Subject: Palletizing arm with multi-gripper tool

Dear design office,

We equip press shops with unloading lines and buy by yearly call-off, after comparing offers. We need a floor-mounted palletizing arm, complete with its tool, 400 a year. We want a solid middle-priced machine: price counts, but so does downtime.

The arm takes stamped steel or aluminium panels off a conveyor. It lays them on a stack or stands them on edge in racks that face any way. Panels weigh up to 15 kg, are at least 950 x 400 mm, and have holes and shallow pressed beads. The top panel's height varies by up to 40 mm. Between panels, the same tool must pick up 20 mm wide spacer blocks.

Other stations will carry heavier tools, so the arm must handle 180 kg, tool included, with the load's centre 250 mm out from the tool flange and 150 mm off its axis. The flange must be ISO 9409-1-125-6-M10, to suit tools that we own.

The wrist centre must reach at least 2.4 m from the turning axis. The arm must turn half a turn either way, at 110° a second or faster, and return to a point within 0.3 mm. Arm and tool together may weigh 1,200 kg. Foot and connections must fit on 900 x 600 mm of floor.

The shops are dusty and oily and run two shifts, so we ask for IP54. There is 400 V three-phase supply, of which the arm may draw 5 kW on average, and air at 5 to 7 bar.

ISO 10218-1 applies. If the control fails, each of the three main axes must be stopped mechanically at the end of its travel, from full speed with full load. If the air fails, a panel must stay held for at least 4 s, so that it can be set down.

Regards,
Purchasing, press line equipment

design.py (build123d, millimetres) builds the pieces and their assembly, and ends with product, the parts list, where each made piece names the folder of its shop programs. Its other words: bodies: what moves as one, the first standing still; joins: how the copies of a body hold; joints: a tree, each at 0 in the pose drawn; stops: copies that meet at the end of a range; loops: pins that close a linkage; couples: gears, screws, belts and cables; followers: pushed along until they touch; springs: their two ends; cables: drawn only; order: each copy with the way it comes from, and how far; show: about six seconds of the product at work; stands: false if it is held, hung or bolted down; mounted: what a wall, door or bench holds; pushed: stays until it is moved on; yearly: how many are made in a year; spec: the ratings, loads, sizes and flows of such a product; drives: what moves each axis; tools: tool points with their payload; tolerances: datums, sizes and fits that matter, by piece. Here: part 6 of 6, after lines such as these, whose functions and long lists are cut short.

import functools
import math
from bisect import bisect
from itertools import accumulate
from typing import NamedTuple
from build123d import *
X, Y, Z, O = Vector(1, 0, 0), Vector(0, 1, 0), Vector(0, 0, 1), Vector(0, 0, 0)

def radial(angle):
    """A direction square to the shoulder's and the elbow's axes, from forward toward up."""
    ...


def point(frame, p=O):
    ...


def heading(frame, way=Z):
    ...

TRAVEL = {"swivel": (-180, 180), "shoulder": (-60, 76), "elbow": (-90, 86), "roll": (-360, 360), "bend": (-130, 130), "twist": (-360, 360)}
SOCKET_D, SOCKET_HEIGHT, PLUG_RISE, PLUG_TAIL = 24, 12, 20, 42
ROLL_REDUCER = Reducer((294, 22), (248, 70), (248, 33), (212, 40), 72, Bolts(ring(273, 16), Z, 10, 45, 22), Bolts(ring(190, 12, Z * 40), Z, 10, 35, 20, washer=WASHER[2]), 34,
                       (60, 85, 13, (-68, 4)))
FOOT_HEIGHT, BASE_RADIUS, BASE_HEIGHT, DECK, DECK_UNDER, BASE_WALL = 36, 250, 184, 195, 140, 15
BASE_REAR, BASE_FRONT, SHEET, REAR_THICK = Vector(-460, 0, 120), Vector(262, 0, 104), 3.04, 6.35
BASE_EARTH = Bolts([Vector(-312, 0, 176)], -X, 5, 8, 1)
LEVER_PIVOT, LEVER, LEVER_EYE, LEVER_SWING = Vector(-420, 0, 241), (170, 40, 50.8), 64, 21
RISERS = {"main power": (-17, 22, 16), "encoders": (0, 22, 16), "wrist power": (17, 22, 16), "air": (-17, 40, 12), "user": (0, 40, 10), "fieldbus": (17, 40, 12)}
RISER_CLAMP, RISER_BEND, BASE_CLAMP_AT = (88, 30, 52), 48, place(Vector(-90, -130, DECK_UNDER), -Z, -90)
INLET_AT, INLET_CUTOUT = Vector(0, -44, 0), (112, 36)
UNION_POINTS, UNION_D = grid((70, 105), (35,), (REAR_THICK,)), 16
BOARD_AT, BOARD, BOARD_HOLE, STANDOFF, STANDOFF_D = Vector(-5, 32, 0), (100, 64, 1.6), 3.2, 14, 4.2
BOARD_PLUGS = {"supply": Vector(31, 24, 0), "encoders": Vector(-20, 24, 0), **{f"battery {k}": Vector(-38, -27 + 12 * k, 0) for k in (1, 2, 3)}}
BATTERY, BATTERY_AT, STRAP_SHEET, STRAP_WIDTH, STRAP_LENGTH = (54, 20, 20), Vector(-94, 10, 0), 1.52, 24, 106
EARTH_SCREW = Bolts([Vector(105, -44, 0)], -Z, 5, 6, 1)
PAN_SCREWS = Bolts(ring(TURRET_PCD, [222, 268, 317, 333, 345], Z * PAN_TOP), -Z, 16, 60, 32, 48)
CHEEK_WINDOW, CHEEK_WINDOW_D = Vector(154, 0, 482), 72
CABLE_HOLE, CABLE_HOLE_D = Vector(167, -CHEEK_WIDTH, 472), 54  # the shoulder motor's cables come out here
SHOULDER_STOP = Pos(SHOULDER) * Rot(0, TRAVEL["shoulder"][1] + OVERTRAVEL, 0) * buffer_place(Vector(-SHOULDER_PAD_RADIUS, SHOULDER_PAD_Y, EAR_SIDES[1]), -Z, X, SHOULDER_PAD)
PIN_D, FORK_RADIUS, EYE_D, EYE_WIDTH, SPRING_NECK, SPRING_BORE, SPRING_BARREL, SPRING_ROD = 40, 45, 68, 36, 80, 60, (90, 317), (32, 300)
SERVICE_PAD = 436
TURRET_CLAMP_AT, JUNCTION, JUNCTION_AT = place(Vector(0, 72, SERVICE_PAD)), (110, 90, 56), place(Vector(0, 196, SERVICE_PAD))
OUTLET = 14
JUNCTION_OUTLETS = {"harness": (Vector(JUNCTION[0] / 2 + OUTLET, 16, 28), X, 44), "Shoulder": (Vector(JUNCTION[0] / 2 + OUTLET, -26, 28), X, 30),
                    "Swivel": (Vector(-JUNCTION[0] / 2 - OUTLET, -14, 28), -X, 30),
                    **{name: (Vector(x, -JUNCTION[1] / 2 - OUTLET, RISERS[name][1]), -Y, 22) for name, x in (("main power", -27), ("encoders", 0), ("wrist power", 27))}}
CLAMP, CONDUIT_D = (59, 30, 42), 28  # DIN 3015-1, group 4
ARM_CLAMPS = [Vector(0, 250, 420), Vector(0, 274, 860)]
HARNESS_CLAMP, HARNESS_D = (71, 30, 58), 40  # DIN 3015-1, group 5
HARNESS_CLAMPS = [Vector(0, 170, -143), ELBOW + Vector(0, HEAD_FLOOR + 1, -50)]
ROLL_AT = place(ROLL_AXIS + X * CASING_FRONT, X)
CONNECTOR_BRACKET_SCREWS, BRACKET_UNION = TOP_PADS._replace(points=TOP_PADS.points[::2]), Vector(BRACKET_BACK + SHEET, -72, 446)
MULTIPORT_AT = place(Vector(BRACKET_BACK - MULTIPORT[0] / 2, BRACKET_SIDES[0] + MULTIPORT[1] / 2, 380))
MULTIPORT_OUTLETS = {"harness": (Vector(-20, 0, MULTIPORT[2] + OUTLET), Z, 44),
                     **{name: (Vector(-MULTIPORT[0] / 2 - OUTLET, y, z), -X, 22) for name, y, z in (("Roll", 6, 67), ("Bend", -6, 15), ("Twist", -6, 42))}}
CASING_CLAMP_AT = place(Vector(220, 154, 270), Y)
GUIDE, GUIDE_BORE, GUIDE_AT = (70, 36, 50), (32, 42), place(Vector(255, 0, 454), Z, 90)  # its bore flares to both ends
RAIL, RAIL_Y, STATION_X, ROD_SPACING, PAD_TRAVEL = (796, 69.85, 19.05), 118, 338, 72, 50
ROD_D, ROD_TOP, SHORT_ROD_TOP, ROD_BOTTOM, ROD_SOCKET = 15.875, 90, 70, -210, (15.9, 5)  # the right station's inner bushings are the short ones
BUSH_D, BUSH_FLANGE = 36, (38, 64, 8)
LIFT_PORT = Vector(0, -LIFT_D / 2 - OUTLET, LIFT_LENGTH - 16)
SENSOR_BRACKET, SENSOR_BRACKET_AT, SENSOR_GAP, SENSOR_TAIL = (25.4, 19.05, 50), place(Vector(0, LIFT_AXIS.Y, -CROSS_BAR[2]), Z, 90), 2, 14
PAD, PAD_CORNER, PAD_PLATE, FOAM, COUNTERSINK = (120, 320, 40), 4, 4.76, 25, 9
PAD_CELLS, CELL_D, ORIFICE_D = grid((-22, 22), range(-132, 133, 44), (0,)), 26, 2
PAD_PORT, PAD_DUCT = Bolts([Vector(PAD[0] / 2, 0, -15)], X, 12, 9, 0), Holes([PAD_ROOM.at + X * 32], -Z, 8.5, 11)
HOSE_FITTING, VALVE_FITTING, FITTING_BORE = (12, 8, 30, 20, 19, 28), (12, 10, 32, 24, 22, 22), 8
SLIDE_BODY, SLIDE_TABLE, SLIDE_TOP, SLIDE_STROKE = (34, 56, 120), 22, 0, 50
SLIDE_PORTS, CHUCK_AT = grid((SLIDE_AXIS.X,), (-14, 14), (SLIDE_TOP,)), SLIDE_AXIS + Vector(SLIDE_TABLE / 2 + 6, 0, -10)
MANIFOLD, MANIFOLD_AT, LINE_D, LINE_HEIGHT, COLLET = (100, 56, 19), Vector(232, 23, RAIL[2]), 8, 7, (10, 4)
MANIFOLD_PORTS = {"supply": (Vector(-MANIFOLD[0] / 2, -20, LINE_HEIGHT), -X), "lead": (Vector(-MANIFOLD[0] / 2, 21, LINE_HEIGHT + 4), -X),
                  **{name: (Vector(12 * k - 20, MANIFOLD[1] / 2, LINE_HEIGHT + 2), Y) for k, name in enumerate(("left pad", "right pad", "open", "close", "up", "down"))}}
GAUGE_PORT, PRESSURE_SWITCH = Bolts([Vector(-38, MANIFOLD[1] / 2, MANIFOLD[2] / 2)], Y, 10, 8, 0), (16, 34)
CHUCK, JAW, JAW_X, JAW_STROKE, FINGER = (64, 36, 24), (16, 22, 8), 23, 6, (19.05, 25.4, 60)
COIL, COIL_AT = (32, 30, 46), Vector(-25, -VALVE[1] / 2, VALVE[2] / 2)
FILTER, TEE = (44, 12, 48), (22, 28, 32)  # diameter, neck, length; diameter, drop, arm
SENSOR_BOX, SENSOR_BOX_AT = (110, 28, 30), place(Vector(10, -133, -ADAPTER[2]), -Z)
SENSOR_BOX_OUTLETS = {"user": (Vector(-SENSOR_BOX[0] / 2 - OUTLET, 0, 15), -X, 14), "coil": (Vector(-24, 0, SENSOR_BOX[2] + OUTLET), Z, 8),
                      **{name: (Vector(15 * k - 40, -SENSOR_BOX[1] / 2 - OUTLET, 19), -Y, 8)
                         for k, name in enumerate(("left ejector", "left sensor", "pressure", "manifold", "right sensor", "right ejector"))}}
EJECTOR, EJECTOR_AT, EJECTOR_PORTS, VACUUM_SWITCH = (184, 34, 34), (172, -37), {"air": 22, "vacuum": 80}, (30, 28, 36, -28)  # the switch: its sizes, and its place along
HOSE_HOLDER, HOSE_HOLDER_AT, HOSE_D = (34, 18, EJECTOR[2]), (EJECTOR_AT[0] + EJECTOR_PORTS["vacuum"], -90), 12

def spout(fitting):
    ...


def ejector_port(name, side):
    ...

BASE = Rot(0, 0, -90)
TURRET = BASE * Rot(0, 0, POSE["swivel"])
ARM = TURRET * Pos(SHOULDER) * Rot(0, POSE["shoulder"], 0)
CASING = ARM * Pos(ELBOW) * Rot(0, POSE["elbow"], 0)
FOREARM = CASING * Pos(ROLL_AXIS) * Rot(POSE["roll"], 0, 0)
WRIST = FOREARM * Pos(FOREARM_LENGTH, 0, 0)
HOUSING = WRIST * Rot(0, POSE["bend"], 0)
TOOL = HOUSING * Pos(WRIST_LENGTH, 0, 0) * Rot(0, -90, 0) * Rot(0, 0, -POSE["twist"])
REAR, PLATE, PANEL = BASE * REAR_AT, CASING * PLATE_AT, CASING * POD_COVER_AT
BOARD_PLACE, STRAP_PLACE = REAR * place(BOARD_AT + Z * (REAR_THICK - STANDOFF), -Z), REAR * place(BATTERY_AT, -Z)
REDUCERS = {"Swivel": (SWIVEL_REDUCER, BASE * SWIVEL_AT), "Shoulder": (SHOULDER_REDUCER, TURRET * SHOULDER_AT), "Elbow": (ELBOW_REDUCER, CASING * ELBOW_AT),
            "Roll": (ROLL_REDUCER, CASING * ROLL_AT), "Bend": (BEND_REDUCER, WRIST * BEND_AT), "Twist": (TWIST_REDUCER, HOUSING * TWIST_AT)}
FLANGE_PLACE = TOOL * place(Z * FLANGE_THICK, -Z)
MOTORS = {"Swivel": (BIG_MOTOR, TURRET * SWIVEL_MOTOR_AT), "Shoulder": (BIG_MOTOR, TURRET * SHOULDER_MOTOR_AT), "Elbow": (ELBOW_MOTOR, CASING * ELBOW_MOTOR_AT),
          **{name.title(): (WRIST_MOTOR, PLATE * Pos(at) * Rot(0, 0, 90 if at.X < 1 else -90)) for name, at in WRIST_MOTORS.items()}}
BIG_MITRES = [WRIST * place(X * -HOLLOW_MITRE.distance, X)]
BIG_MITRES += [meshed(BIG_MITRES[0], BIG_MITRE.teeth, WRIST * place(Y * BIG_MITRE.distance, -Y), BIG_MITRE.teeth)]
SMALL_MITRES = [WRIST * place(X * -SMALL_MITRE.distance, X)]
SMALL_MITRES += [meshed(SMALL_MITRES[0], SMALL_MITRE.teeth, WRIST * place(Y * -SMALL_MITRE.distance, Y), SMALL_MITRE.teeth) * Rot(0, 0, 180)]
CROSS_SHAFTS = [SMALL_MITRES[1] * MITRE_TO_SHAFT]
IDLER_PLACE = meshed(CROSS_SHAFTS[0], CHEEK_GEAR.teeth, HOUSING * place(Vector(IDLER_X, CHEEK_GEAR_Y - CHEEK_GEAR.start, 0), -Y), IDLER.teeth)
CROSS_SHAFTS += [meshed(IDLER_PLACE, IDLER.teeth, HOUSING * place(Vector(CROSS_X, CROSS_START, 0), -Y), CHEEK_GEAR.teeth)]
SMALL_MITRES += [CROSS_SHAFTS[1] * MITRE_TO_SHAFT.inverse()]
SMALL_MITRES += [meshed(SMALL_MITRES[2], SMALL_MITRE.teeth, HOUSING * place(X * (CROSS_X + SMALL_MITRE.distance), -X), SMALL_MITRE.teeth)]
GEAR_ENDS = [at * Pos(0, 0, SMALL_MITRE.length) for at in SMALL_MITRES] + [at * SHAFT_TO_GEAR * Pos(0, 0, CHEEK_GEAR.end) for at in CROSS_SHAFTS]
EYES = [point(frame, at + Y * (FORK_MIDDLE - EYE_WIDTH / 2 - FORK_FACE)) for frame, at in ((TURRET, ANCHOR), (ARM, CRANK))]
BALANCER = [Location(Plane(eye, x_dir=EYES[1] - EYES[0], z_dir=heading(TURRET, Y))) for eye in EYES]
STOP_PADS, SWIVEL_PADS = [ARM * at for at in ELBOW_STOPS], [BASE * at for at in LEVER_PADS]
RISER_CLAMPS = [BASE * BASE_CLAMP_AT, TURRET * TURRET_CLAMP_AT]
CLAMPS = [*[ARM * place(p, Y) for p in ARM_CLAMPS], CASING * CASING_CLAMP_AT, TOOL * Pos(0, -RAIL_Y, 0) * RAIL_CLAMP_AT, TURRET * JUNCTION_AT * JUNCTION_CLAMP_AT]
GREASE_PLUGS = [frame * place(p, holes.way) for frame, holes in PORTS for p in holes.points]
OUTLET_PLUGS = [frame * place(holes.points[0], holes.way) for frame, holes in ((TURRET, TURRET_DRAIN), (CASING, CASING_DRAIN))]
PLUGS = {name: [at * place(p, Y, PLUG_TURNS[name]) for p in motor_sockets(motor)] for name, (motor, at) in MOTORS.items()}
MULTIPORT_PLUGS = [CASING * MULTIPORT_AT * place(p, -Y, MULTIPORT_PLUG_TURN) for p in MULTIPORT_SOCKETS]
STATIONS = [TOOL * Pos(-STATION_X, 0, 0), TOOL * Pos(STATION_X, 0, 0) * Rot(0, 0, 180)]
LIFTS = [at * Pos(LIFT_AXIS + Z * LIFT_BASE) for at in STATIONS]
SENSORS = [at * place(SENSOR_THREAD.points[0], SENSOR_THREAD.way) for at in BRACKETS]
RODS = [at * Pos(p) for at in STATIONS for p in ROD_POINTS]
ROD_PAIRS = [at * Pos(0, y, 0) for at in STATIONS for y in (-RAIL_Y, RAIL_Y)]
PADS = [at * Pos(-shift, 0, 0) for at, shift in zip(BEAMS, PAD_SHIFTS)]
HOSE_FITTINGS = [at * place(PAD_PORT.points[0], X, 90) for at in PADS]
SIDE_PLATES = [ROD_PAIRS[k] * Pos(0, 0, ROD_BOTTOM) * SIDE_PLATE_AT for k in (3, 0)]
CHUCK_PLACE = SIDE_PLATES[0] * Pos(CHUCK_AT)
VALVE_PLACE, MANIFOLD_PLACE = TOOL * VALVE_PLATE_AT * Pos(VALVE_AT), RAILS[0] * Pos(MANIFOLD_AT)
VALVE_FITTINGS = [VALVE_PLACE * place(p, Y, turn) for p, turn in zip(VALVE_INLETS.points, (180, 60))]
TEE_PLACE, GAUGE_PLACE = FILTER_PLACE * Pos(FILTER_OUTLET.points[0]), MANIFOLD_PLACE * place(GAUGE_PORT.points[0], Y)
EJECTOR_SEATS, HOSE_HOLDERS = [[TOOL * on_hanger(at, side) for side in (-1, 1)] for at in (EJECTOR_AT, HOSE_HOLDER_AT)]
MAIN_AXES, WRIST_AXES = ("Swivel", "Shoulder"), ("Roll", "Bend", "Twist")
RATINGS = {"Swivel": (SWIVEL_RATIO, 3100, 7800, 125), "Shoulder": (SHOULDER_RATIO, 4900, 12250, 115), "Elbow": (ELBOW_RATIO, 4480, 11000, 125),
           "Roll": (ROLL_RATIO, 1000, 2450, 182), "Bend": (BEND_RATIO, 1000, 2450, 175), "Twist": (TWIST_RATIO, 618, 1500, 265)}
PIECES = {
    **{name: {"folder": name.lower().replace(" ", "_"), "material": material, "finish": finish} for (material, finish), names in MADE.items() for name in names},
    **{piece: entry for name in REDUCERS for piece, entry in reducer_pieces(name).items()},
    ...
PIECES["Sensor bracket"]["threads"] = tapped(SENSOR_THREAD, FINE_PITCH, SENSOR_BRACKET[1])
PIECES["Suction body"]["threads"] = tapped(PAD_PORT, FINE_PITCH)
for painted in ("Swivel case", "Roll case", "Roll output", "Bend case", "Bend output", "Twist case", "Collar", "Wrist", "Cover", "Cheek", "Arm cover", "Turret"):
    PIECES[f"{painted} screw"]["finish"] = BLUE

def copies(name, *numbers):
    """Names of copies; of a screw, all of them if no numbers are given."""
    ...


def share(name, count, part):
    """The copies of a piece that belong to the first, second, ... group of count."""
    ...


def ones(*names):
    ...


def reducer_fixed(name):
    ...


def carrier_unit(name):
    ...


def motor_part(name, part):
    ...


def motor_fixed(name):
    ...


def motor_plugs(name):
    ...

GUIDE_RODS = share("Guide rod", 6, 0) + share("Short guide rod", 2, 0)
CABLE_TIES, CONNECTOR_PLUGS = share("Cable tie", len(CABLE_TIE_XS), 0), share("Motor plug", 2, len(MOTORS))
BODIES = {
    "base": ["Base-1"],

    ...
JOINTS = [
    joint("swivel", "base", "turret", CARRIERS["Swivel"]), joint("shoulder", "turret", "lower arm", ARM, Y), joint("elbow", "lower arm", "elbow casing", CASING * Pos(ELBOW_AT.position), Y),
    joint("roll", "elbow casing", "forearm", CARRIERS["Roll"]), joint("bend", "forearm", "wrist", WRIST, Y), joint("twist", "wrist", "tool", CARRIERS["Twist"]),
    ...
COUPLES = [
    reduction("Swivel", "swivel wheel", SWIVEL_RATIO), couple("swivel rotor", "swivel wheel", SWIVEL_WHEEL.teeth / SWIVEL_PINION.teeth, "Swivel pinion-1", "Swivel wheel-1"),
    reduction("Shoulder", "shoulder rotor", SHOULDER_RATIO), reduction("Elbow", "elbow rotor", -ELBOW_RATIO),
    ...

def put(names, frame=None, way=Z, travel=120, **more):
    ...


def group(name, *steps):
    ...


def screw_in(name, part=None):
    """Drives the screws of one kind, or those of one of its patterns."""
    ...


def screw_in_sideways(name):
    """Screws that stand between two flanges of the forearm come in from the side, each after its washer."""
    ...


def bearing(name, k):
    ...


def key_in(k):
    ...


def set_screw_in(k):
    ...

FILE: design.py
def gear_clamped(k):
    return [put(f"Gear washer-{k}", GEAR_ENDS[k - 1], travel=20), screw_in("Gear screw", k - 1)]


def plugs_in(*numbers):
    return [put(f"Grease plug-{k}", GREASE_PLUGS[k - 1], travel=20) for k in numbers]


def stop_pads_on(*numbers):
    return [step for k in numbers for step in (put(f"Stop pad-{k}", STOP_PADS[k - 1], travel=20), screw_in("Stop screw", k - 1))]


def reducer_unit(name):
    return [*reducer_fixed(name), *carrier_unit(name), *[f"{name} input-1"] * (name not in ("Shoulder", "Elbow"))]


def reducer_on(name, unit=None):
    at = REDUCERS[name][1]
    return [put(f"{name} O-ring-1", at), put(unit or reducer_unit(name), at, travel=300), screw_in(f"{name} case screw")]


def motor_on(name):
    """Each motor gets its pinion on the bench."""
    at = MOTORS[name][1]
    return [group(f"{name} drive", put([*motor_fixed(name), motor_part(name, "rotor")]), *[put(copy, at) for copy in BODIES[f"{name.lower()} rotor"][1:]]),
            put(f"@{name} drive", at, -Z, 320), screw_in(f"{name} motor screw"), put(motor_plugs(name), at, Y, 14)]


def cross_shaft_in(k):
    """The shaft gets its bearings on the bench, and goes into its bore behind a circlip."""
    at = CROSS_SHAFTS[k - 1]
    return [group(f"cross shaft {k}", put(f"Cross shaft-{k}"), put(bearing("7203", 2 * k - 1), at), put(bearing("7203", 2 * k), at), put(f"Spacer-{k}", at), key_in(2 * k + 3), key_in(2 * k + 4)),
            put(f"@cross shaft {k}", at), put(f"Circlip-{k}", at, travel=40)]


def rods_in(k):
    """A pair of rods stands in its bar's sockets, and goes up through its bushings."""
    at, numbers = ROD_PAIRS[k], [4 * (k // 2) + k % 2 + step for step in (1, 3)]
    caps = [step for n in numbers for step in (put(f"Rod cap-{n - 4}", at), screw_in("Rod cap screw", n - 5))] if k > 1 else [put(f"Tie plate-{k + 1}", at), screw_in("Tie screw", k)]
    return [group(f"rods {k + 1}", put(f"Rod bar-{k + 1}"), put([GUIDE_RODS[n - 1] for n in numbers], at), screw_in("Rod screw", k), put(copies("Pad spring", *numbers), at, travel=320)),
            put(f"@rods {k + 1}", at, -Z), *caps]


def pad_on(k):
    """The pad is screwed on once both pairs of rods have found their line in the bushings."""
    def mine(name):
        return f"{name}-{k + 1}"

    at = STATIONS[k]
    return [*rods_in(2 * k), *rods_in(2 * k + 1),
            group(f"cells {k + 1}", put(mine("Orifice plate")), put(share("Cell valve", len(PAD_CELLS), k), at, travel=20)),
            group(f"pad {k + 1}", put(mine("Suction body")), put(mine("Pad O-ring"), at, -Z), put(f"@cells {k + 1}", at, -Z), screw_in("Orifice plate screw", k), put(mine("Foam face"), at, -Z),
                  put(mine("Hose fitting"), at, X), put(mine("Pad beam"), at)),
            put(f"@pad {k + 1}", at, -Z, 200), screw_in("Pad screw", k),
            group(f"lift {k + 1}", put([mine("Lift barrel"), mine("Lift rod")]), put(f"Lift plate-{2 * k + 1}", at, -Z), screw_in("Lift screw", 2 * k)),
            put(f"@lift {k + 1}", at, -X), screw_in("Lift plate screw", k), put(f"Lift plate-{2 * k + 2}", at), screw_in("Lift screw", 2 * k + 1),
            put(mine("Sensor bracket"), at, -Z, 30), screw_in("Bracket screw", k), put(mine("Contact sensor"), at, X, 40)]


ORDER = [
    group("base", put("Base-1"), put("Riser clamp-1", BASE, -Z, 200), screw_in("Riser screw", 0)),
    put("@base"), put("Cable sleeve-1", BASE),
    *[step for k, at in enumerate(SWIVEL_PADS) for step in (put(f"Swivel stop pad-{k + 1}", BASE), screw_in("Swivel stop screw", k))],
    *reducer_on("Swivel"), put("Stop lever-1", BASE), put("Pivot pin-1", BASE),
    group("gear pan", put("Gear pan-1"), put("Stop dog-1", BASE, -Z)),
    put("@gear pan", BASE, travel=150), screw_in("Swivel output screw"), put("Swivel wheel-1", BASE), screw_in("Swivel wheel screw"),
    put("Swivel spacer-1", BASE), put(bearing("6818", 1), BASE), put(ones("Turret dowel", "Turret diamond pin"), BASE),
    group("turret", put("Turret-1"), put("Sleeve seal-1", TURRET, -Z), put("Input seal-1", TURRET, Y, 150),
          put("Forward stop pad-1", TURRET * SHOULDER_STOP, travel=20), screw_in("Forward stop screw"), put("Shoulder buffer-1", TURRET, Y), screw_in("Buffer screw")),
    put("@turret", BASE), screw_in("Turret screw"),
    *[put(copy, path=[PAN_SCREWS.way * (PAN_SCREWS.grip + PAN_SCREWS.sunk), heading(TURRET, Vector(p.X, p.Y, 0))]) for copy, p in zip(copies("Pan screw"), PAN_SCREWS.points)],
    *plugs_in(1, 2, 13), put("Outlet plug-1", OUTLET_PLUGS[0], travel=20),
    put("Riser clamp-2", TURRET), screw_in("Riser screw", 1), put("Turret connector-1", TURRET), screw_in("Junction screw"), put("Conduit holder-5", TURRET), screw_in("Clamp screw", 4),
    *motor_on("Swivel"), *reducer_on("Shoulder"), *motor_on("Shoulder"),
    group("lower arm", put("Lower arm-1"), *stop_pads_on(1, 2), put("Arm cover-1", ARM, -Y), screw_in("Arm cover screw")),
    put("@lower arm", ARM, Y), screw_in("Shoulder output screw"),
    group("casing", put("Elbow casing-1"), put("Input seal-2", CASING, Y, 150), *reducer_on("Elbow"), *reducer_on("Roll"),
          put("Roll wheel-1", CASING, -X), screw_in("Roll wheel screw"), put(ones("Plate dowel", "Plate diamond pin"), CASING, -X)),
    put("@casing", CASING, -Y), screw_in("Elbow output screw"), *plugs_in(3, 4, 5, 6), put("Outlet plug-2", OUTLET_PLUGS[1], travel=20), *motor_on("Elbow"),
    put("Roll seal-1", FOREARM, X), put("Forearm-1", FOREARM, X), *screw_in_sideways("Roll output screw"),
    group("collar", put("Wrist collar-1"), put("Collar seal-1", WRIST, X), put("Collar dowel-1", WRIST, -X), put("Collar dowel-2", WRIST, X)),
    put("@collar", WRIST, X), *screw_in_sideways("Collar screw"),
    # a fitting sleeve over the tube's rear end leads it through the two seals
    group("drive tube", put("Bend tube-1"), put("Bend rear end-1", WRIST, -X), put("Bend front end-1", WRIST, X), put(bearing("6907", 2), WRIST, X), put("Tube spacer-2", WRIST, X), key_in(2)),
    put("@drive tube", WRIST, X, 1100), put("Collar circlip-1", WRIST, X), put("Hollow mitre gear-1", WRIST, X), set_screw_in(1),
    group("drive shaft", put("Twist shaft-1"), put("Twist rear end-1", WRIST, -X), put("Twist front end-1", WRIST, X),
          put(bearing("6803", 1), WRIST, X, 220), put("Distance sleeve-1", WRIST, X, 220), put(bearing("6203", 1), WRIST, X), put("Spacer-3", WRIST, X), key_in(4)),
    put("@drive shaft", WRIST, X, 1100), put("Circlip-3", WRIST, X), put("Small mitre gear-1", WRIST, X), *gear_clamped(1),
    put(bearing("6907", 1), WRIST, -X), put("Tube spacer-1", WRIST, -X), key_in(1), put("Bend wheel-1", WRIST, -X), put("Bend wheel circlip-1", WRIST, -X),
    key_in(3), put("Twist wheel-1", WRIST, -X), put("Twist wheel circlip-1", WRIST, -X),
    put(bearing("6902", 1), WRIST, -X), put("Motor plate-1", PLATE, -Z), screw_in("Plate screw"), *plugs_in(7, 8, 9, 10),
    *[step for name in WRIST_AXES for step in motor_on(name)],
    group("bend reducer", put(reducer_unit("Bend")), key_in(9), put("Large mitre gear-1", BIG_MITRES[1]), set_screw_in(2)),
    group("twist reducer", put(reducer_unit("Twist")), key_in(10), put("Small mitre gear-4", SMALL_MITRES[3]), *gear_clamped(4)),
    group("tilting housing", put("Tilting housing-1"), *cross_shaft_in(2), put("Small mitre gear-3", path=[heading(HOUSING, Y * 23), heading(HOUSING, X * 90)]),
          put("Gear washer-3", path=[heading(HOUSING, Y * 5), heading(HOUSING, X * 90)]), put("Gear screw-3", HOUSING, Y, 150),
          put("Idler pin-1", HOUSING, -Y), put(bearing("6912", 1), HOUSING, Y, 200), put("Wrist seal-1", HOUSING, Y, 200), *reducer_on("Twist", "@twist reducer")),
    group("wrist", put("Wrist body-1"), *cross_shaft_in(1), put("Small mitre gear-2", WRIST, Y), *gear_clamped(2), *reducer_on("Bend", "@bend reducer")),
    put("@wrist", WRIST, X, 220), *screw_in_sideways("Wrist screw"), put("@tilting housing", WRIST, -Y, 240),
    group("idler", put("Idler-1"), put(bearing("6203", 2), IDLER_PLACE)),
    put("@idler", IDLER_PLACE), put("Idler circlip-1", IDLER_PLACE, travel=20), put(copies("Cheek gear", 1, 2), WRIST, -Y), *gear_clamped(5), *gear_clamped(6),
    put("Gear cover-1", WRIST, -Y), screw_in("Cover screw"),
    put(copies("Cheek dowel", 1, 2), WRIST, Y), put("Drive cheek-1", WRIST, Y), screw_in("Bend output screw"), screw_in("Cheek screw"), *plugs_in(11, 12, 14, 15),
    put("Tool flange-1", FLANGE_PLACE), screw_in("Twist output screw"), put("Flange plug-1", FLANGE_PLACE),
    # the gas spring is laid into its forks empty, and charged when both pins are in
    put(ones("Balancer barrel", "Balancer rod"), TURRET, radial(150), 300, turn={"at": EYES[1], "axis": heading(TURRET, Y), "angle": 17}),
    put(copies("Balancer pin", 1, 2), TURRET, Y, 200), screw_in("Pin screw"),
    group("connector plate", put("Connector plate-1"), put(copies("Standoff", 1, 2, 3, 4), REAR), put("Inlet connector-1", REAR), screw_in("Inlet screw"),
          put(copies("Bulkhead union", 1, 2), REAR), put(copies("Union nut", 1, 2), REAR, -Z), put("Encoder board-1", REAR, -Z), screw_in("Board screw"),
          *[put(f"Battery {part}-{k}", REAR, -Z) for part in ("pad", "pack") for k in (1, 2, 3)], put("Battery strap-1", REAR, -Z), screw_in("Strap screw"),
          put("Earth lug-1", REAR, -Z), screw_in("Earth screw")),
    put("Earth lug-2", REAR, travel=200), screw_in("Base earth screw"),
    put("Rear O-ring-1", REAR), put("@connector plate", REAR), screw_in("Rear screw"), put("Front O-ring-1", BASE, X), put("Front cover-1", BASE, X), screw_in("Front screw"),
    group("casing connector", put("Connector bracket-1"), put("Bulkhead union-3", CASING, X), put("Union nut-3", CASING, -X), put("Casing connector-1", CASING, -X), screw_in("Multiport screw")),
    put("@casing connector", CASING), screw_in("Connector bracket screw"), put(CONNECTOR_PLUGS, CASING, -Y, 14), put("User panel-1", PANEL), screw_in("Panel screw"),
    *[step for k, at in enumerate(CLAMPS[:3]) for step in (put(f"Conduit holder-{k + 1}", at), screw_in("Clamp screw", k))],
    put("Conduit guide-1", CASING), screw_in("Guide screw"), put(copies("Harness holder", 1, 2), ARM, Y), screw_in("Harness screw"),
    group("side unit", put("Side plate-1"), put(ones("Air slide body", "Air slide table"), TOOL, X), screw_in("Slide screw")),
    group("valves", put("Valve plate-1"), put(ones("Vacuum valve", "Valve coil"), VALVE_PLACE), screw_in("Valve screw"), put("Silencer-1", TOOL), put(copies("Valve fitting", 1, 2), TOOL),
          put("Air filter-1", TOOL, -Z), put("Branch tee-1", TOOL, -Z)),
    group("manifold", put("Manifold-1"), put(share("Pilot valve", 4, 0), TOOL), screw_in("Pilot valve screw"), put("Pressure switch-1", TOOL, Y)),
    group("gripper", put("Adapter plate-1"), put("Tool diamond pin-1", TOOL), put(copies("Rail", 1, 2), TOOL), screw_in("Rail screw"),
          put(copies("Cross bar", 1, 2), TOOL, -Z), screw_in("Cross bar screw"), put("Conduit holder-4", TOOL), screw_in("Clamp screw", 3),
          put(share("Linear bushing", 6, 0) + share("Short bushing", 2, 0), TOOL, -Z), screw_in("Bushing screw"), put("Sensor box-1", TOOL, -Z), screw_in("Sensor box screw"),
          put("@valves", VALVE_PLACE), screw_in("Valve plate screw"), *pad_on(0), *pad_on(1),
          put(copies("Ejector hanger", 1, 2), TOOL, Y, 40), screw_in("Hanger screw"), *[put([f"Ejector-{k}", f"Vacuum switch-{k}"], TOOL, -Y) for k in (1, 2)], screw_in("Ejector screw"),
          put(copies("Hose holder", 1, 2), TOOL, -Y), screw_in("Hose holder screw"),
          put("@side unit", TOOL, X), screw_in("Side plate screw", 0), put("Guard plate-1", TOOL, -X), screw_in("Side plate screw", 1),
          put(["Air gripper body-1", *copies("Air gripper jaw", 1, 2)], TOOL, -Z), screw_in("Chuck screw"), put(copies("Finger", 1, 2), TOOL, -Z), screw_in("Finger screw"),
          put("@manifold", TOOL), screw_in("Manifold screw"), *[put(tie, in_place="tied") for tie in CABLE_TIES]),
    put("@gripper", TOOL, -Z), screw_in("Tool screw"),
]

LINKS = {"base": BASE, "turret": TURRET, "lower arm": ARM, "elbow casing": CASING, "forearm": FOREARM, "tool": TOOL, "left pad": TOOL, "right pad": TOOL, "air slide": TOOL}


def via(body, p, way, frame=None):
    frame = frame or LINKS[body]
    return [body, point(frame, Vector(p)), heading(frame, Vector(way).normalized())]


def cable(d, *through, finish="black rubber"):
    return {"d": d, "finish": finish, "through": list(through)}


def turret_outlet(name, shift=O, sense=1):
    at, way, _ = JUNCTION_OUTLETS[name]
    return via("turret", at + shift, way * sense, TURRET * JUNCTION_AT)


def casing_outlet(name, shift=O, sense=1):
    at, way, _ = MULTIPORT_OUTLETS[name]
    return via("elbow casing", at + shift, way * sense, CASING * MULTIPORT_AT)


def into_plug(name, k):
    return via("turret" if name in MAIN_AXES else "elbow casing", (PLUG_TAIL, 0, SOCKET_HEIGHT + PLUG_RISE), -X, PLUGS[name][k])


def behind_inlet(x, y=0):
    return via("base", INLET_AT + Vector(x, y, REAR_THICK - 20), -Z, REAR)


def into_board(name):
    return via("base", BOARD_PLUGS[name] + Z * BOARD[2], -Z, BOARD_PLACE)


def up_the_sleeve(name):
    """A riser's way: a bow in the connector box, the base's clamp, a slack turn round the drum, the sleeve, and the turret's clamp."""
    across, height, _ = RISERS[name]
    row, half = height - RISERS["encoders"][1], RISER_CLAMP[1] / 2
    level, y = DECK_UNDER - height, TURRET_CLAMP_AT.position.Y - half - RISER_BEND - row

    def beside(x, y, sag, way):
        return via("base", Vector(x, y, level - sag) + Z.cross(Vector(way).normalized()) * across, way)

    bow = [beside(-250, -66, 30, (1, -0.2, 0))] if name in ("air", "fieldbus") else [beside(-335, 50, 16, X), beside(-225, -30, 8, (1, -1.4, 0))]
    return [*bow, *[via("base", BASE_CLAMP_AT.position + Vector(x, across, -height), X) for x in (-half, half)],
            beside(30, -135, 10, X), beside(170, 10, 18, Y), beside(85, 160, 18, -X), beside(0, 63, 22, -Y),
            via("base", (across, y, DECK_UNDER + 10), Z), via("turret", (across, y, SERVICE_PAD + height - row - RISER_BEND), Z),
            *[via("turret", (across, side, height), Y, RISER_CLAMPS[1]) for side in (-half, half)]]


def from_union(k):
    """Behind a union of the connector plate."""
    return via("base", UNION_POINTS[k] - Z * 16, -Z, REAR)


def conduit_mouth(across=0):
    return via("turret", (across, -CLAMP[1], CLAMP[2] / 2), Y, CLAMPS[4])


def with_the_harness(aside=0):
    """The harness's way from the turret through the lower arm to the casing, or that of a tube which is tied beside it."""
    hub, head = [p + Y * (HARNESS_CLAMP[2] / 2) for p in HARNESS_CLAMPS]
    way = [("turret", (200, 222, 425), (1, -0.2, -0.6), (0.5, 0, 0.85)), ("turret", (305, 115, 345), (0.5, -1, -0.3), (0.1, -0.25, 0.95)), ("turret", (415, 45, 328), (1, 0.3, 0), Z),
           ("turret", (462, 135, 410), (-0.2, 0.6, 1), -X), ("lower arm", hub, Z, X * -1.7), ("lower arm", (0, 150, 130), Z, -X), ("lower arm", (0, 188, 440), (0, 0.11, 1), -X),
           ("lower arm", (0, 222, 790), (0, 0.07, 1), -X), ("lower arm", head, Z, X * -1.7), ("lower arm", (0, 305, 1295), Z, -X),
           ("elbow casing", (-150, 210, 340), (0.2, -0.5, 1), -X), ("elbow casing", (165, -45, 602), (0.8, -0.8, 0.1), (-0.7, -0.7, -0.1))]
    return [via(body, Vector(p) + Vector(side) * aside, along) for body, p, along, side in way]


def conduit_end(across=0):
    return via("tool", (across, -CLAMP[1], CLAMP[2] / 2), -Y, CLAMPS[3])


def manifold_port(name, sense=1):
    at, way = MANIFOLD_PORTS[name]
    return via("tool", at + way * COLLET[1], way * sense, MANIFOLD_PLACE)


def box_outlet(name, sense=1):
    at, way, _ = SENSOR_BOX_OUTLETS[name]
    return via("tool", at, way * sense, TOOL * SENSOR_BOX_AT)


def over_the_cross_bar(name, k):
    """One of the side unit's four air lines, from the manifold to the rail's end."""
    return [manifold_port(name), via("tool", (312, -28 + 10 * k, 26), X), via("tool", (400, -34 + 10 * k, 14), (1, -0.3, -0.25))]


# Supply rails, all from the controller's cabinet through the base's inlet connector:
#   motor power, three phases of up to 400 V from one drive stage each: swivel 31 A peak, shoulder 43 A, elbow 40 A, wrist motors 18 A;
#   24 V for the six brakes, each from its own brake output, 1 A at most, in the motor's power cable;
#   24 V, 0.5 A to the encoder board, which gives the six encoders 5 V, and 3.6 V from three battery packs when power is off;
#   24 V, 2 A and 24 user cores in the conduit, with the air line, to the gripper's sensor box; from it one lead each goes to the vacuum valve, the manifold,
#   the pressure switch, the two ejectors and the two contact sensors.
# Three risers (power and brakes of the main axes, of the wrist, and the encoders) end in the turret's connector, the arm harness in the casing's; from these each motor has a power and an encoder cable.
# The air line and the user's cable run unbroken from the connector plate through the swivel, and inside the conduit to the vacuum valve and the sensor box.
# The vacuum valve feeds both ejectors through the filter and the tee, and passes the supply on to the manifold.
# The fuses, stop buttons and gate switches are the cabinet's: they open its drive contactors and brake outputs, and the valves keep the suction on.
# If the air fails, the ejectors' non-return valves and the cell valves keep half the grip for about 5 s, with three cells uncovered and 1 l/min through the foam.
# The manifold's pressure switch has the arm set the panel down in that time; the grip doesn't last longer, and nobody may stand under it.
# Earth goes from the inlet to a stud on the base and one on the connector plate, and in each motor's power cable to its link.
CABLES = [
    # the bows in the base let the connector plate tip out for a change of batteries
    *[cable(RISERS[name][2], behind_inlet(x, 6), *up_the_sleeve(name), turret_outlet(name, sense=-1)) for name, x in (("main power", 10), ("encoders", -8), ("wrist power", -26))],
    cable(RISERS["user"][2], behind_inlet(-8, -9), *up_the_sleeve("user"), conduit_mouth(6)),
    cable(RISERS["air"][2], from_union(1), *up_the_sleeve("air"), conduit_mouth(-5), finish="blue plastic"),
    # the fieldbus tube is tied along the harness, and ends in the bracket's union
    cable(RISERS["fieldbus"][2], from_union(0), *up_the_sleeve("fieldbus"), via("turret", (40, 150, 503), (0.7, 1, 0.1)), via("turret", (125, 205, 487), (1, 0.3, -0.3)),
          *with_the_harness((HARNESS_D + RISERS["fieldbus"][2]) / 2 + 2), via("elbow casing", (195, -118, 520), (0.1, -0.1, -1)), via("elbow casing", (260, -102, 448), (1, 0.4, 0)),
          via("elbow casing", BRACKET_UNION - X * 16, X)),
    cable(4, behind_inlet(38, -8), via("base", (-380, -48, 70), (1, 0, 0.2)), via("base", (-335, -30, 130), (0.2, 0.5, 1)),
          via("base", BASE_EARTH.points[0] + Vector(-1, 0, -5), (1, 0, 1)), finish="#9bb52c plastic"),
    cable(4, behind_inlet(46), via("base", (75, -44, -40), X, REAR), via("base", EARTH_SCREW.points[0] + Vector(-5, 0, -1), (1, 0, 1), REAR), finish="#9bb52c plastic"),
    cable(4, behind_inlet(30, 8), via("base", (30, -14, -42), Y, REAR), into_board("supply")),
    cable(5, behind_inlet(-42, 8), via("base", (-34, -14, -44), (0.3, 1, 0), REAR), into_board("encoders")),

    *[cable(2.5, via("base", (BATTERY[0] / 2, (k - 2) * BATTERY[1], 19), X, STRAP_PLACE), via("base", BOARD_PLUGS[f"battery {k}"] + Vector(-12, 4, 14 + 4 * k), X, BOARD_PLACE),
            into_board(f"battery {k}"), finish="red plastic") for k in (1, 2, 3)],
    *[cable(d, turret_outlet("Swivel", Z * side), via("turret", (-190, 172, 470 + side), (-1, -0.3, 0.1)), via("turret", (-288, 30, 500 + 24 * k), (0, -1, 0.2)),
            via("turret", (-255, -210, 575 + 90 * k), (0, -1, 0.1 + 0.4 * k)), into_plug("Swivel", k)) for k, (d, side) in enumerate(((15, -6), (9, 8)))],
    *[cable(d, turret_outlet("Shoulder", Z * side), via("turret", (158, 75, 466 + side), -Y), via("turret", CHEEK_WINDOW + Vector(6, -12, side - 10), -Y),
            via("turret", CABLE_HOLE + Z * side, -Y), into_plug("Shoulder", k)) for k, (d, side) in enumerate(((15, 6), (9, -8)))],
    cable(HARNESS_D, turret_outlet("harness"), *with_the_harness(), casing_outlet("harness", sense=-1)),
    # The conduit is clamped on the casing's side and on the gripper, and slides in the guide between them. The bow behind the guide pays out up to 650 mm,
    # which gives the wrist the 1700 mm that a full turn of the twist takes; the bow's own spring draws it back.
    cable(CONDUIT_D, conduit_mouth(), via("turret", (0, CLAMP[1] / 2, CLAMP[2] / 2), Y, CLAMPS[4]), via("turret", (120, 365, 400), (1, 0, -0.8)), via("turret", (335, 255, 330), (1, -0.5, 0.4)),
          via("turret", (415, 232, 440), (0, 0.1, 1)), via("lower arm", (0, 252, -80), Z),
          *[via("lower arm", p + Y * (CLAMP[2] / 2), Z) for p in ARM_CLAMPS], via("lower arm", (50, 425, 1090), (1, 0.3, 0.7)), via("elbow casing", (195, 325, 120), (0.4, -1, 0.1)),
          via("elbow casing", CASING_CLAMP_AT.position + Y * (CLAMP[2] / 2), Z), via("elbow casing", (120, 345, 420), (-0.5, 1, -0.1)), via("elbow casing", (-155, 495, 470), (-1, -0.7, 0.5)),
          via("elbow casing", (-155, 245, 545), (0.8, -1, 0)), via("elbow casing", (80, 50, 510), (1, -0.6, -0.25)), via("elbow casing", GUIDE_AT.position + Z * (GUIDE[2] / 2), X),
          via("elbow casing", (500, -70, 440), (1, -0.5, -0.6)), via("forearm", (660, -135, -50), (0.8, -0.1, -1)), via("forearm", (880, -150, -125), (1, 0, -0.2)),
          via("tool", (-262, -10, 68), (0.3, -1, -0.3)), via("tool", Z * (CLAMP[2] / 2), -Y, CLAMPS[3]), conduit_end()),
    *[cable(d, via("elbow casing", (PLUG_TAIL, 0, SOCKET_HEIGHT + PLUG_RISE), X, MULTIPORT_PLUGS[k]), via("elbow casing", (226 - 16 * k, -226, 250), (-0.25, 0, -1)),
            via("elbow casing", (186 - 16 * k, -206 - 44 * k, 130), (-0.45, 0.4 - 0.7 * k, -1)), into_plug("Elbow", k), finish="grey rubber") for k, d in enumerate((15, 9))],
    *[cable(d, casing_outlet(name, Y * side), via("elbow casing", (20 - 60 * k, y, z), -X), via("elbow casing", (-22 - 68 * k, y + 16, z - 48), (0, 0.4, -1)), into_plug(name, k))
      for name, y, z in (("Roll", -130, 510), ("Bend", -206, 378)) for k, (d, side) in enumerate(((10, 5), (7, -5)))],
    *[cable(d, casing_outlet("Twist", Y * side), via("elbow casing", (95 - 14 * k, -150, 470), (-0.3, 0.6, 1)), via("elbow casing", (66 - 60 * k, 0, 484), (-0.15, 1, -0.1)), into_plug("Twist", k))
      for k, (d, side) in enumerate(((10, 5), (7, -5)))],
    cable(RISERS["air"][2], conduit_end(-5), via("tool", (-112, -176, 30), (1, -0.2, -0.15)), via("tool", spout(VALVE_FITTING), -X, VALVE_FITTINGS[0])),
    cable(RISERS["user"][2], conduit_end(6), via("tool", (-138, -170, -2), (0.2, -0.1, -1)), via("tool", (-98, -146, -36), (1, 0.6, -0.1)), box_outlet("user", -1)),
    cable(LINE_D, via("tool", spout(VALVE_FITTING), X, VALVE_FITTINGS[1]), via("tool", (60, -116, 26), X), manifold_port("supply", -1)),
    *[cable(10, via("tool", (side * TEE[2], 0, TEE[1]), X * side, TEE_PLACE), via("tool", (side * 125, -150, -126), (side, 0.6, 0.1)), via("tool", ejector_port("air", side), Y * side, at))
      for side, at in zip((-1, 1), EJECTOR_SEATS)],
    *[cable(HOSE_D, via("tool", ejector_port("vacuum", side), Y * -side, at), via("tool", (0, -side * HOSE_HOLDER[1] / 2, HOSE_HOLDER[2] / 2), Y * -side, holder),
            via(body, spout(HOSE_FITTING), -X, fitting))
      for side, at, holder, body, fitting in zip((-1, 1), EJECTOR_SEATS, HOSE_HOLDERS, ("left pad", "right pad"), HOSE_FITTINGS)],
    cable(LINE_D, manifold_port("left pad"), via("tool", (200, -5, -4), (-0.4, 0.4, -1)), via("tool", (140, 5, -38), -X), via("tool", (-220, -10, -42), (-1, -0.1, -0.1)),
          via("left pad", (-345, -14, -90), (-1, 0, -0.1)), via("left pad", LIFT_PORT, Y, LIFTS[0])),
    cable(LINE_D, manifold_port("right pad"), via("tool", (240, 5, -12), (0.4, 0.4, -1)), via("right pad", (345, 14, -90), (1, 0, -0.1)), via("right pad", LIFT_PORT, Y, LIFTS[1])),
    *[cable(LINE_D, *over_the_cross_bar(name, k), via("tool", (521 + 14 * k, -92, -26), (0, -0.8, -0.7)), via("right pad", p + Vector(6, 0, OUTLET), -X, SIDE_PLATES[0]))
      for k, (name, p) in enumerate(zip(("down", "up"), SLIDE_PORTS[::-1]))],
    *[cable(LINE_D, *over_the_cross_bar(name, 3 - k), via("tool", (552 - 10 * k, -62 - 8 * k, -48), (0, -0.3, -1)), via("air slide", (500, -88, -95 + 9 * k), (-1, 0, -0.2)),
            via("air slide", (467 - 9 * k, -78, -150), -Z), via("air slide", (20 - 9 * k, CHUCK[1] / 2, -12), (0, -1, -0.7), CHUCK_PLACE)) for k, name in enumerate(("open", "close"))],
    cable(4, box_outlet("coil"), via("tool", (-30, -158, -122), (-0.6, -0.8, 0)), via("tool", COIL_AT - Y * COIL[2], Y, VALVE_PLACE)),
    cable(5, box_outlet("manifold"), via("tool", (70, -62, -38), X), via("tool", (125, -64, -34), (1, 0, 0.3)), via("tool", (150, -70, 0), Z), manifold_port("lead", -1)),
    cable(4, box_outlet("pressure"), via("tool", (65, -52, -38), X), via("tool", (160, -20, -20), (0.5, 0.6, 1)), via("tool", (180, -6, 24), (1, 0, 0.6)), via("tool", Z * PRESSURE_SWITCH[1], -Z, GAUGE_PLACE)),
    *[cable(5, box_outlet(f"{name} sensor"), via("tool", (side * 80, -72, -40), X * side), via("tool", (side * 220, y, -48), (side, lean, 0)), via("tool", Z * SENSOR_TAIL, -Z, at))
      for name, side, y, lean, at in zip(("left", "right"), (-1, 1), (20, -68), (0.8, 0), SENSORS)],
    *[cable(4, box_outlet(f"{name} ejector"), via("tool", (side * 64, -88, -58), (side, 0, -0.8)),
            via("tool", (VACUUM_SWITCH[3] - VACUUM_SWITCH[0] / 2, -side * (EJECTOR[1] + VACUUM_SWITCH[2]) / 2, EJECTOR[2] / 2), X, at))
      for name, side, at in zip(("left", "right"), (-1, 1), EJECTOR_SEATS)],
]

product = {
    "name": "Six-axis 180 kg handling arm with a vacuum panel gripper",
    "yearly": 400,
    "pieces": PIECES,
    "bodies": BODIES,
    # Screws are of class 12.9, tightened as 8.8 where their thread is in aluminium.
    # They are set with thread locker; liquid sealant closes the joint faces that have no O-ring. Neither is drawn
    "joins": [
        *[[one, other, "press"] for one, other in [
            ("Stop dog-1", "Gear pan-1"), ("Pivot pin-1", "Base-1"), ("Idler pin-1", "Tilting housing-1"),
            *[(f"Cheek dowel-{k}", "Tilting housing-1") for k in (1, 2)],
            *[(f"{name} {end} end-1", middle) for name, middle in (("Bend", "Bend tube-1"), ("Twist", "Twist shaft-1")) for end in ("rear", "front")],
            # seals, the other m6 dowels and self-clinching standoffs are sold oversize, and drawn at the size of their holes
            ("Sleeve seal-1", "Turret-1"), ("Input seal-1", "Turret-1"), ("Input seal-2", "Elbow casing-1"), ("Wrist seal-1", "Tilting housing-1"), ("Tool diamond pin-1", "Adapter plate-1"),
            ("Roll seal-1", "Roll carrier-1"), ("Collar seal-1", "Wrist collar-1"),
            *[(f"{name} {pin}-1", seat) for name, seat in (("Turret", "Gear pan-1"), ("Plate", "Elbow casing-1")) for pin in ("dowel", "diamond pin")],
            *[(f"Collar dowel-{k}", "Wrist collar-1") for k in (1, 2)],
            *[(f"Standoff-{k}", "Connector plate-1") for k in (1, 2, 3, 4)],
            # each plug is pushed on and locked by its bayonet sleeve
            *[(plug, motor_part(name, "stator")) for name in MOTORS for plug in motor_plugs(name)], *[(plug, "Casing connector-1") for plug in CONNECTOR_PLUGS],
            # the seats of the inner and the outer ring; where only one is named, the outer ring floats
            *[pair for name, k, *seats in [
                ("6818", 1, "Swivel input-1"), ("6912", 1, "Wrist body-1", "Tilting housing-1"),
                ("6907", 1, "Bend rear end-1"), ("6907", 2, "Bend front end-1", "Wrist collar-1"),
                ("6902", 1, "Twist rear end-1"), ("6803", 1, "Twist front end-1"), ("6203", 1, "Twist front end-1", "Hollow mitre gear-1"), ("6203", 2, "Idler pin-1", "Idler-1"),
                ("7203", 1, "Cross shaft-1", "Wrist body-1"), ("7203", 2, "Cross shaft-1", "Wrist body-1"),
                ("7203", 3, "Cross shaft-2", "Tilting housing-1"), ("7203", 4, "Cross shaft-2", "Tilting housing-1")]
              for pair in zip(bearing(name, k), seats)]]],
        ["Circlip-1", "Wrist body-1", "snap"], ["Circlip-2", "Tilting housing-1", "snap"], ["Circlip-3", "Hollow mitre gear-1", "snap"], ["Collar circlip-1", "Wrist collar-1", "snap"],
        ["Idler circlip-1", "Idler pin-1", "snap"], ["Bend wheel circlip-1", "Bend rear end-1", "snap"], ["Twist wheel circlip-1", "Twist rear end-1", "snap"],
        ["Cable sleeve-1", "Base-1", "glue"],  # retaining compound, which also keeps the grease out of the base
        *[[f"Battery pad-{k}", "Connector plate-1", "glue"] for k in (1, 2, 3)],
        *[[f"Foam face-{k}", f"Orifice plate-{k}", "glue"] for k in (1, 2)],
        *[[tie, "Rail-1", "tie"] for tie in CABLE_TIES],
    ],
    # Swivel, shoulder and elbow have padded stops just beyond their travel
    "joints": JOINTS,
    "couples": COUPLES,
    "loops": [{"between": ["balancer rod", "lower arm"], "at": point(BALANCER[1], Z * (EYE_WIDTH / 2)), "axis": heading(ARM, Y)}],
    "followers": [{"joint": "stop lever", "between": ["Stop lever-1", "Stop dog-1"], "pushed": True}],
    "stops": [
        *[{"joint": "stop lever", "at": side * LEVER_SWING, "between": ["Stop lever-1", f"Swivel stop pad-{k}"]} for side, k in ((-1, 1), (1, 2))],
        *[stop for k, name in enumerate(("left pad", "right pad")) for stop in (
            {"joint": name, "at": 0, "between": [("Tie plate-1", "Rod cap-1")[k], f"Linear bushing-{4 * k + 1}"]},
            {"joint": name, "at": PAD_TRAVEL, "between": [f"Lift barrel-{k + 1}", f"Lift rod-{k + 1}"]})],
        *[{"joint": "air slide", "at": end, "between": ones("Air slide table", "Air slide body")} for end in (0, SLIDE_STROKE)],
        *[{"joint": name, "at": end, "between": [f"Air gripper jaw-{k}", "Air gripper body-1"]} for k, name in enumerate(("inner finger", "outer finger"), 1) for end in (0, JAW_STROKE)],
    ],
    "springs": [{"copy": f"Pad spring-{k + 1}", "from": [("left pad", "right pad")[k // 4], point(at, Z * ROD_BOTTOM)], "to": ["tool", point(at, Z * -BUSH_FLANGE[2])]} for k, at in enumerate(RODS)],
    "drives": [
        *[{"joint": name.lower(), "by": [motor_part(name, "stator"), motor_part(name, "rotor")], "rated": rated, "peak": peak, "speed": speed, "brake": True,
           **{"Bend": {"with": "roll"}, "Twist": {"with": "bend"}}.get(name, {})} for name, (_, rated, peak, speed) in RATINGS.items()],
        *[{"joint": name, "by": [f"Lift barrel-{k}", f"Lift rod-{k}"], "rated": 345, "peak": 480, "speed": 200} for k, name in enumerate(("left pad", "right pad"), 1)],
        {"joint": "air slide", "by": ones("Air slide body", "Air slide table"), "rated": 115, "peak": 155, "speed": 300},
        *[{"joint": name, "by": ["Air gripper body-1", f"Air gripper jaw-{k}"], "rated": 42, "peak": 60, "speed": 60} for k, name in enumerate(("inner finger", "outer finger"), 1)],
    ],
    "tools": [{"on": "Tool flange-1", "at": point(TOOL), "payload_kg": 180}],
    # the roll reducer's seat and its tapped holes are cut in one set-up
    "tolerances": {"Elbow casing": {"general": "ISO 2768-mK", "datums": [ROLL_AT.position + Y * 146, ROLL_AT.position + Vector(-30, ROLL_REDUCER.spigot[0] / 2, 0)],
                                    "features": [{"at": ROLL_AT.position + Vector(-30, ROLL_REDUCER.spigot[0] / 2, 0), "size": "H8", "position": 0.1},
                                                 *[{"at": p - X * 10, "position": 0.3} for p in ROLL_REDUCER.case_bolts.at(ROLL_AT).points]]}},
    "cables": CABLES,
    "order": ORDER,
    "show": [
        {"move": {"shoulder": 45, "elbow": -15, "bend": -30}, "seconds": 1.2},
        {"move": {"left pad": 30, "right pad": 30}, "seconds": 0.4},
        {"move": {"shoulder": 15, "elbow": -18, "bend": 3, "left pad": 0, "right pad": 0}, "seconds": 0.9},
        {"move": {"air slide": SLIDE_STROKE}, "seconds": 0.3},
        {"move": {"inner finger": JAW_STROKE, "outer finger": JAW_STROKE}, "seconds": 0.2},
        {"move": {"swivel": 85, "twist": 90, "roll": 35, "bend": -25}, "seconds": 1.2},
        {"move": {"shoulder": 70, "elbow": -55, "bend": -15, "roll": 0}, "seconds": 1.1},
        {"move": {"inner finger": 0, "outer finger": 0, "air slide": 0}, "seconds": 0.3},
        {"move": {"swivel": 0, "shoulder": 0, "elbow": 0, "bend": 0, "twist": 0}, "seconds": 1.4},
    ],
    "stands": False,
    "mounted": ["Base-1"],
    "spec": {"grams": 1055000, "volts": 400, "watts": 5000, "ip": 54, "mates": [["Tool flange-1", "PCD 125"]],
             "work": [{"drive": name, "by": "motor", "out": name, "travel": end - start} for name, (start, end) in TRAVEL.items()],
             "flows": [{"of": "air", "bar": 0.8, "in": point(at, PAD_CELLS[0] - Z * (PAD[2] + PAD_PLATE / 2)), "out": point(at, PAD_PORT.points[0] + X * 12), "bore": 1} for at in PADS]},
}
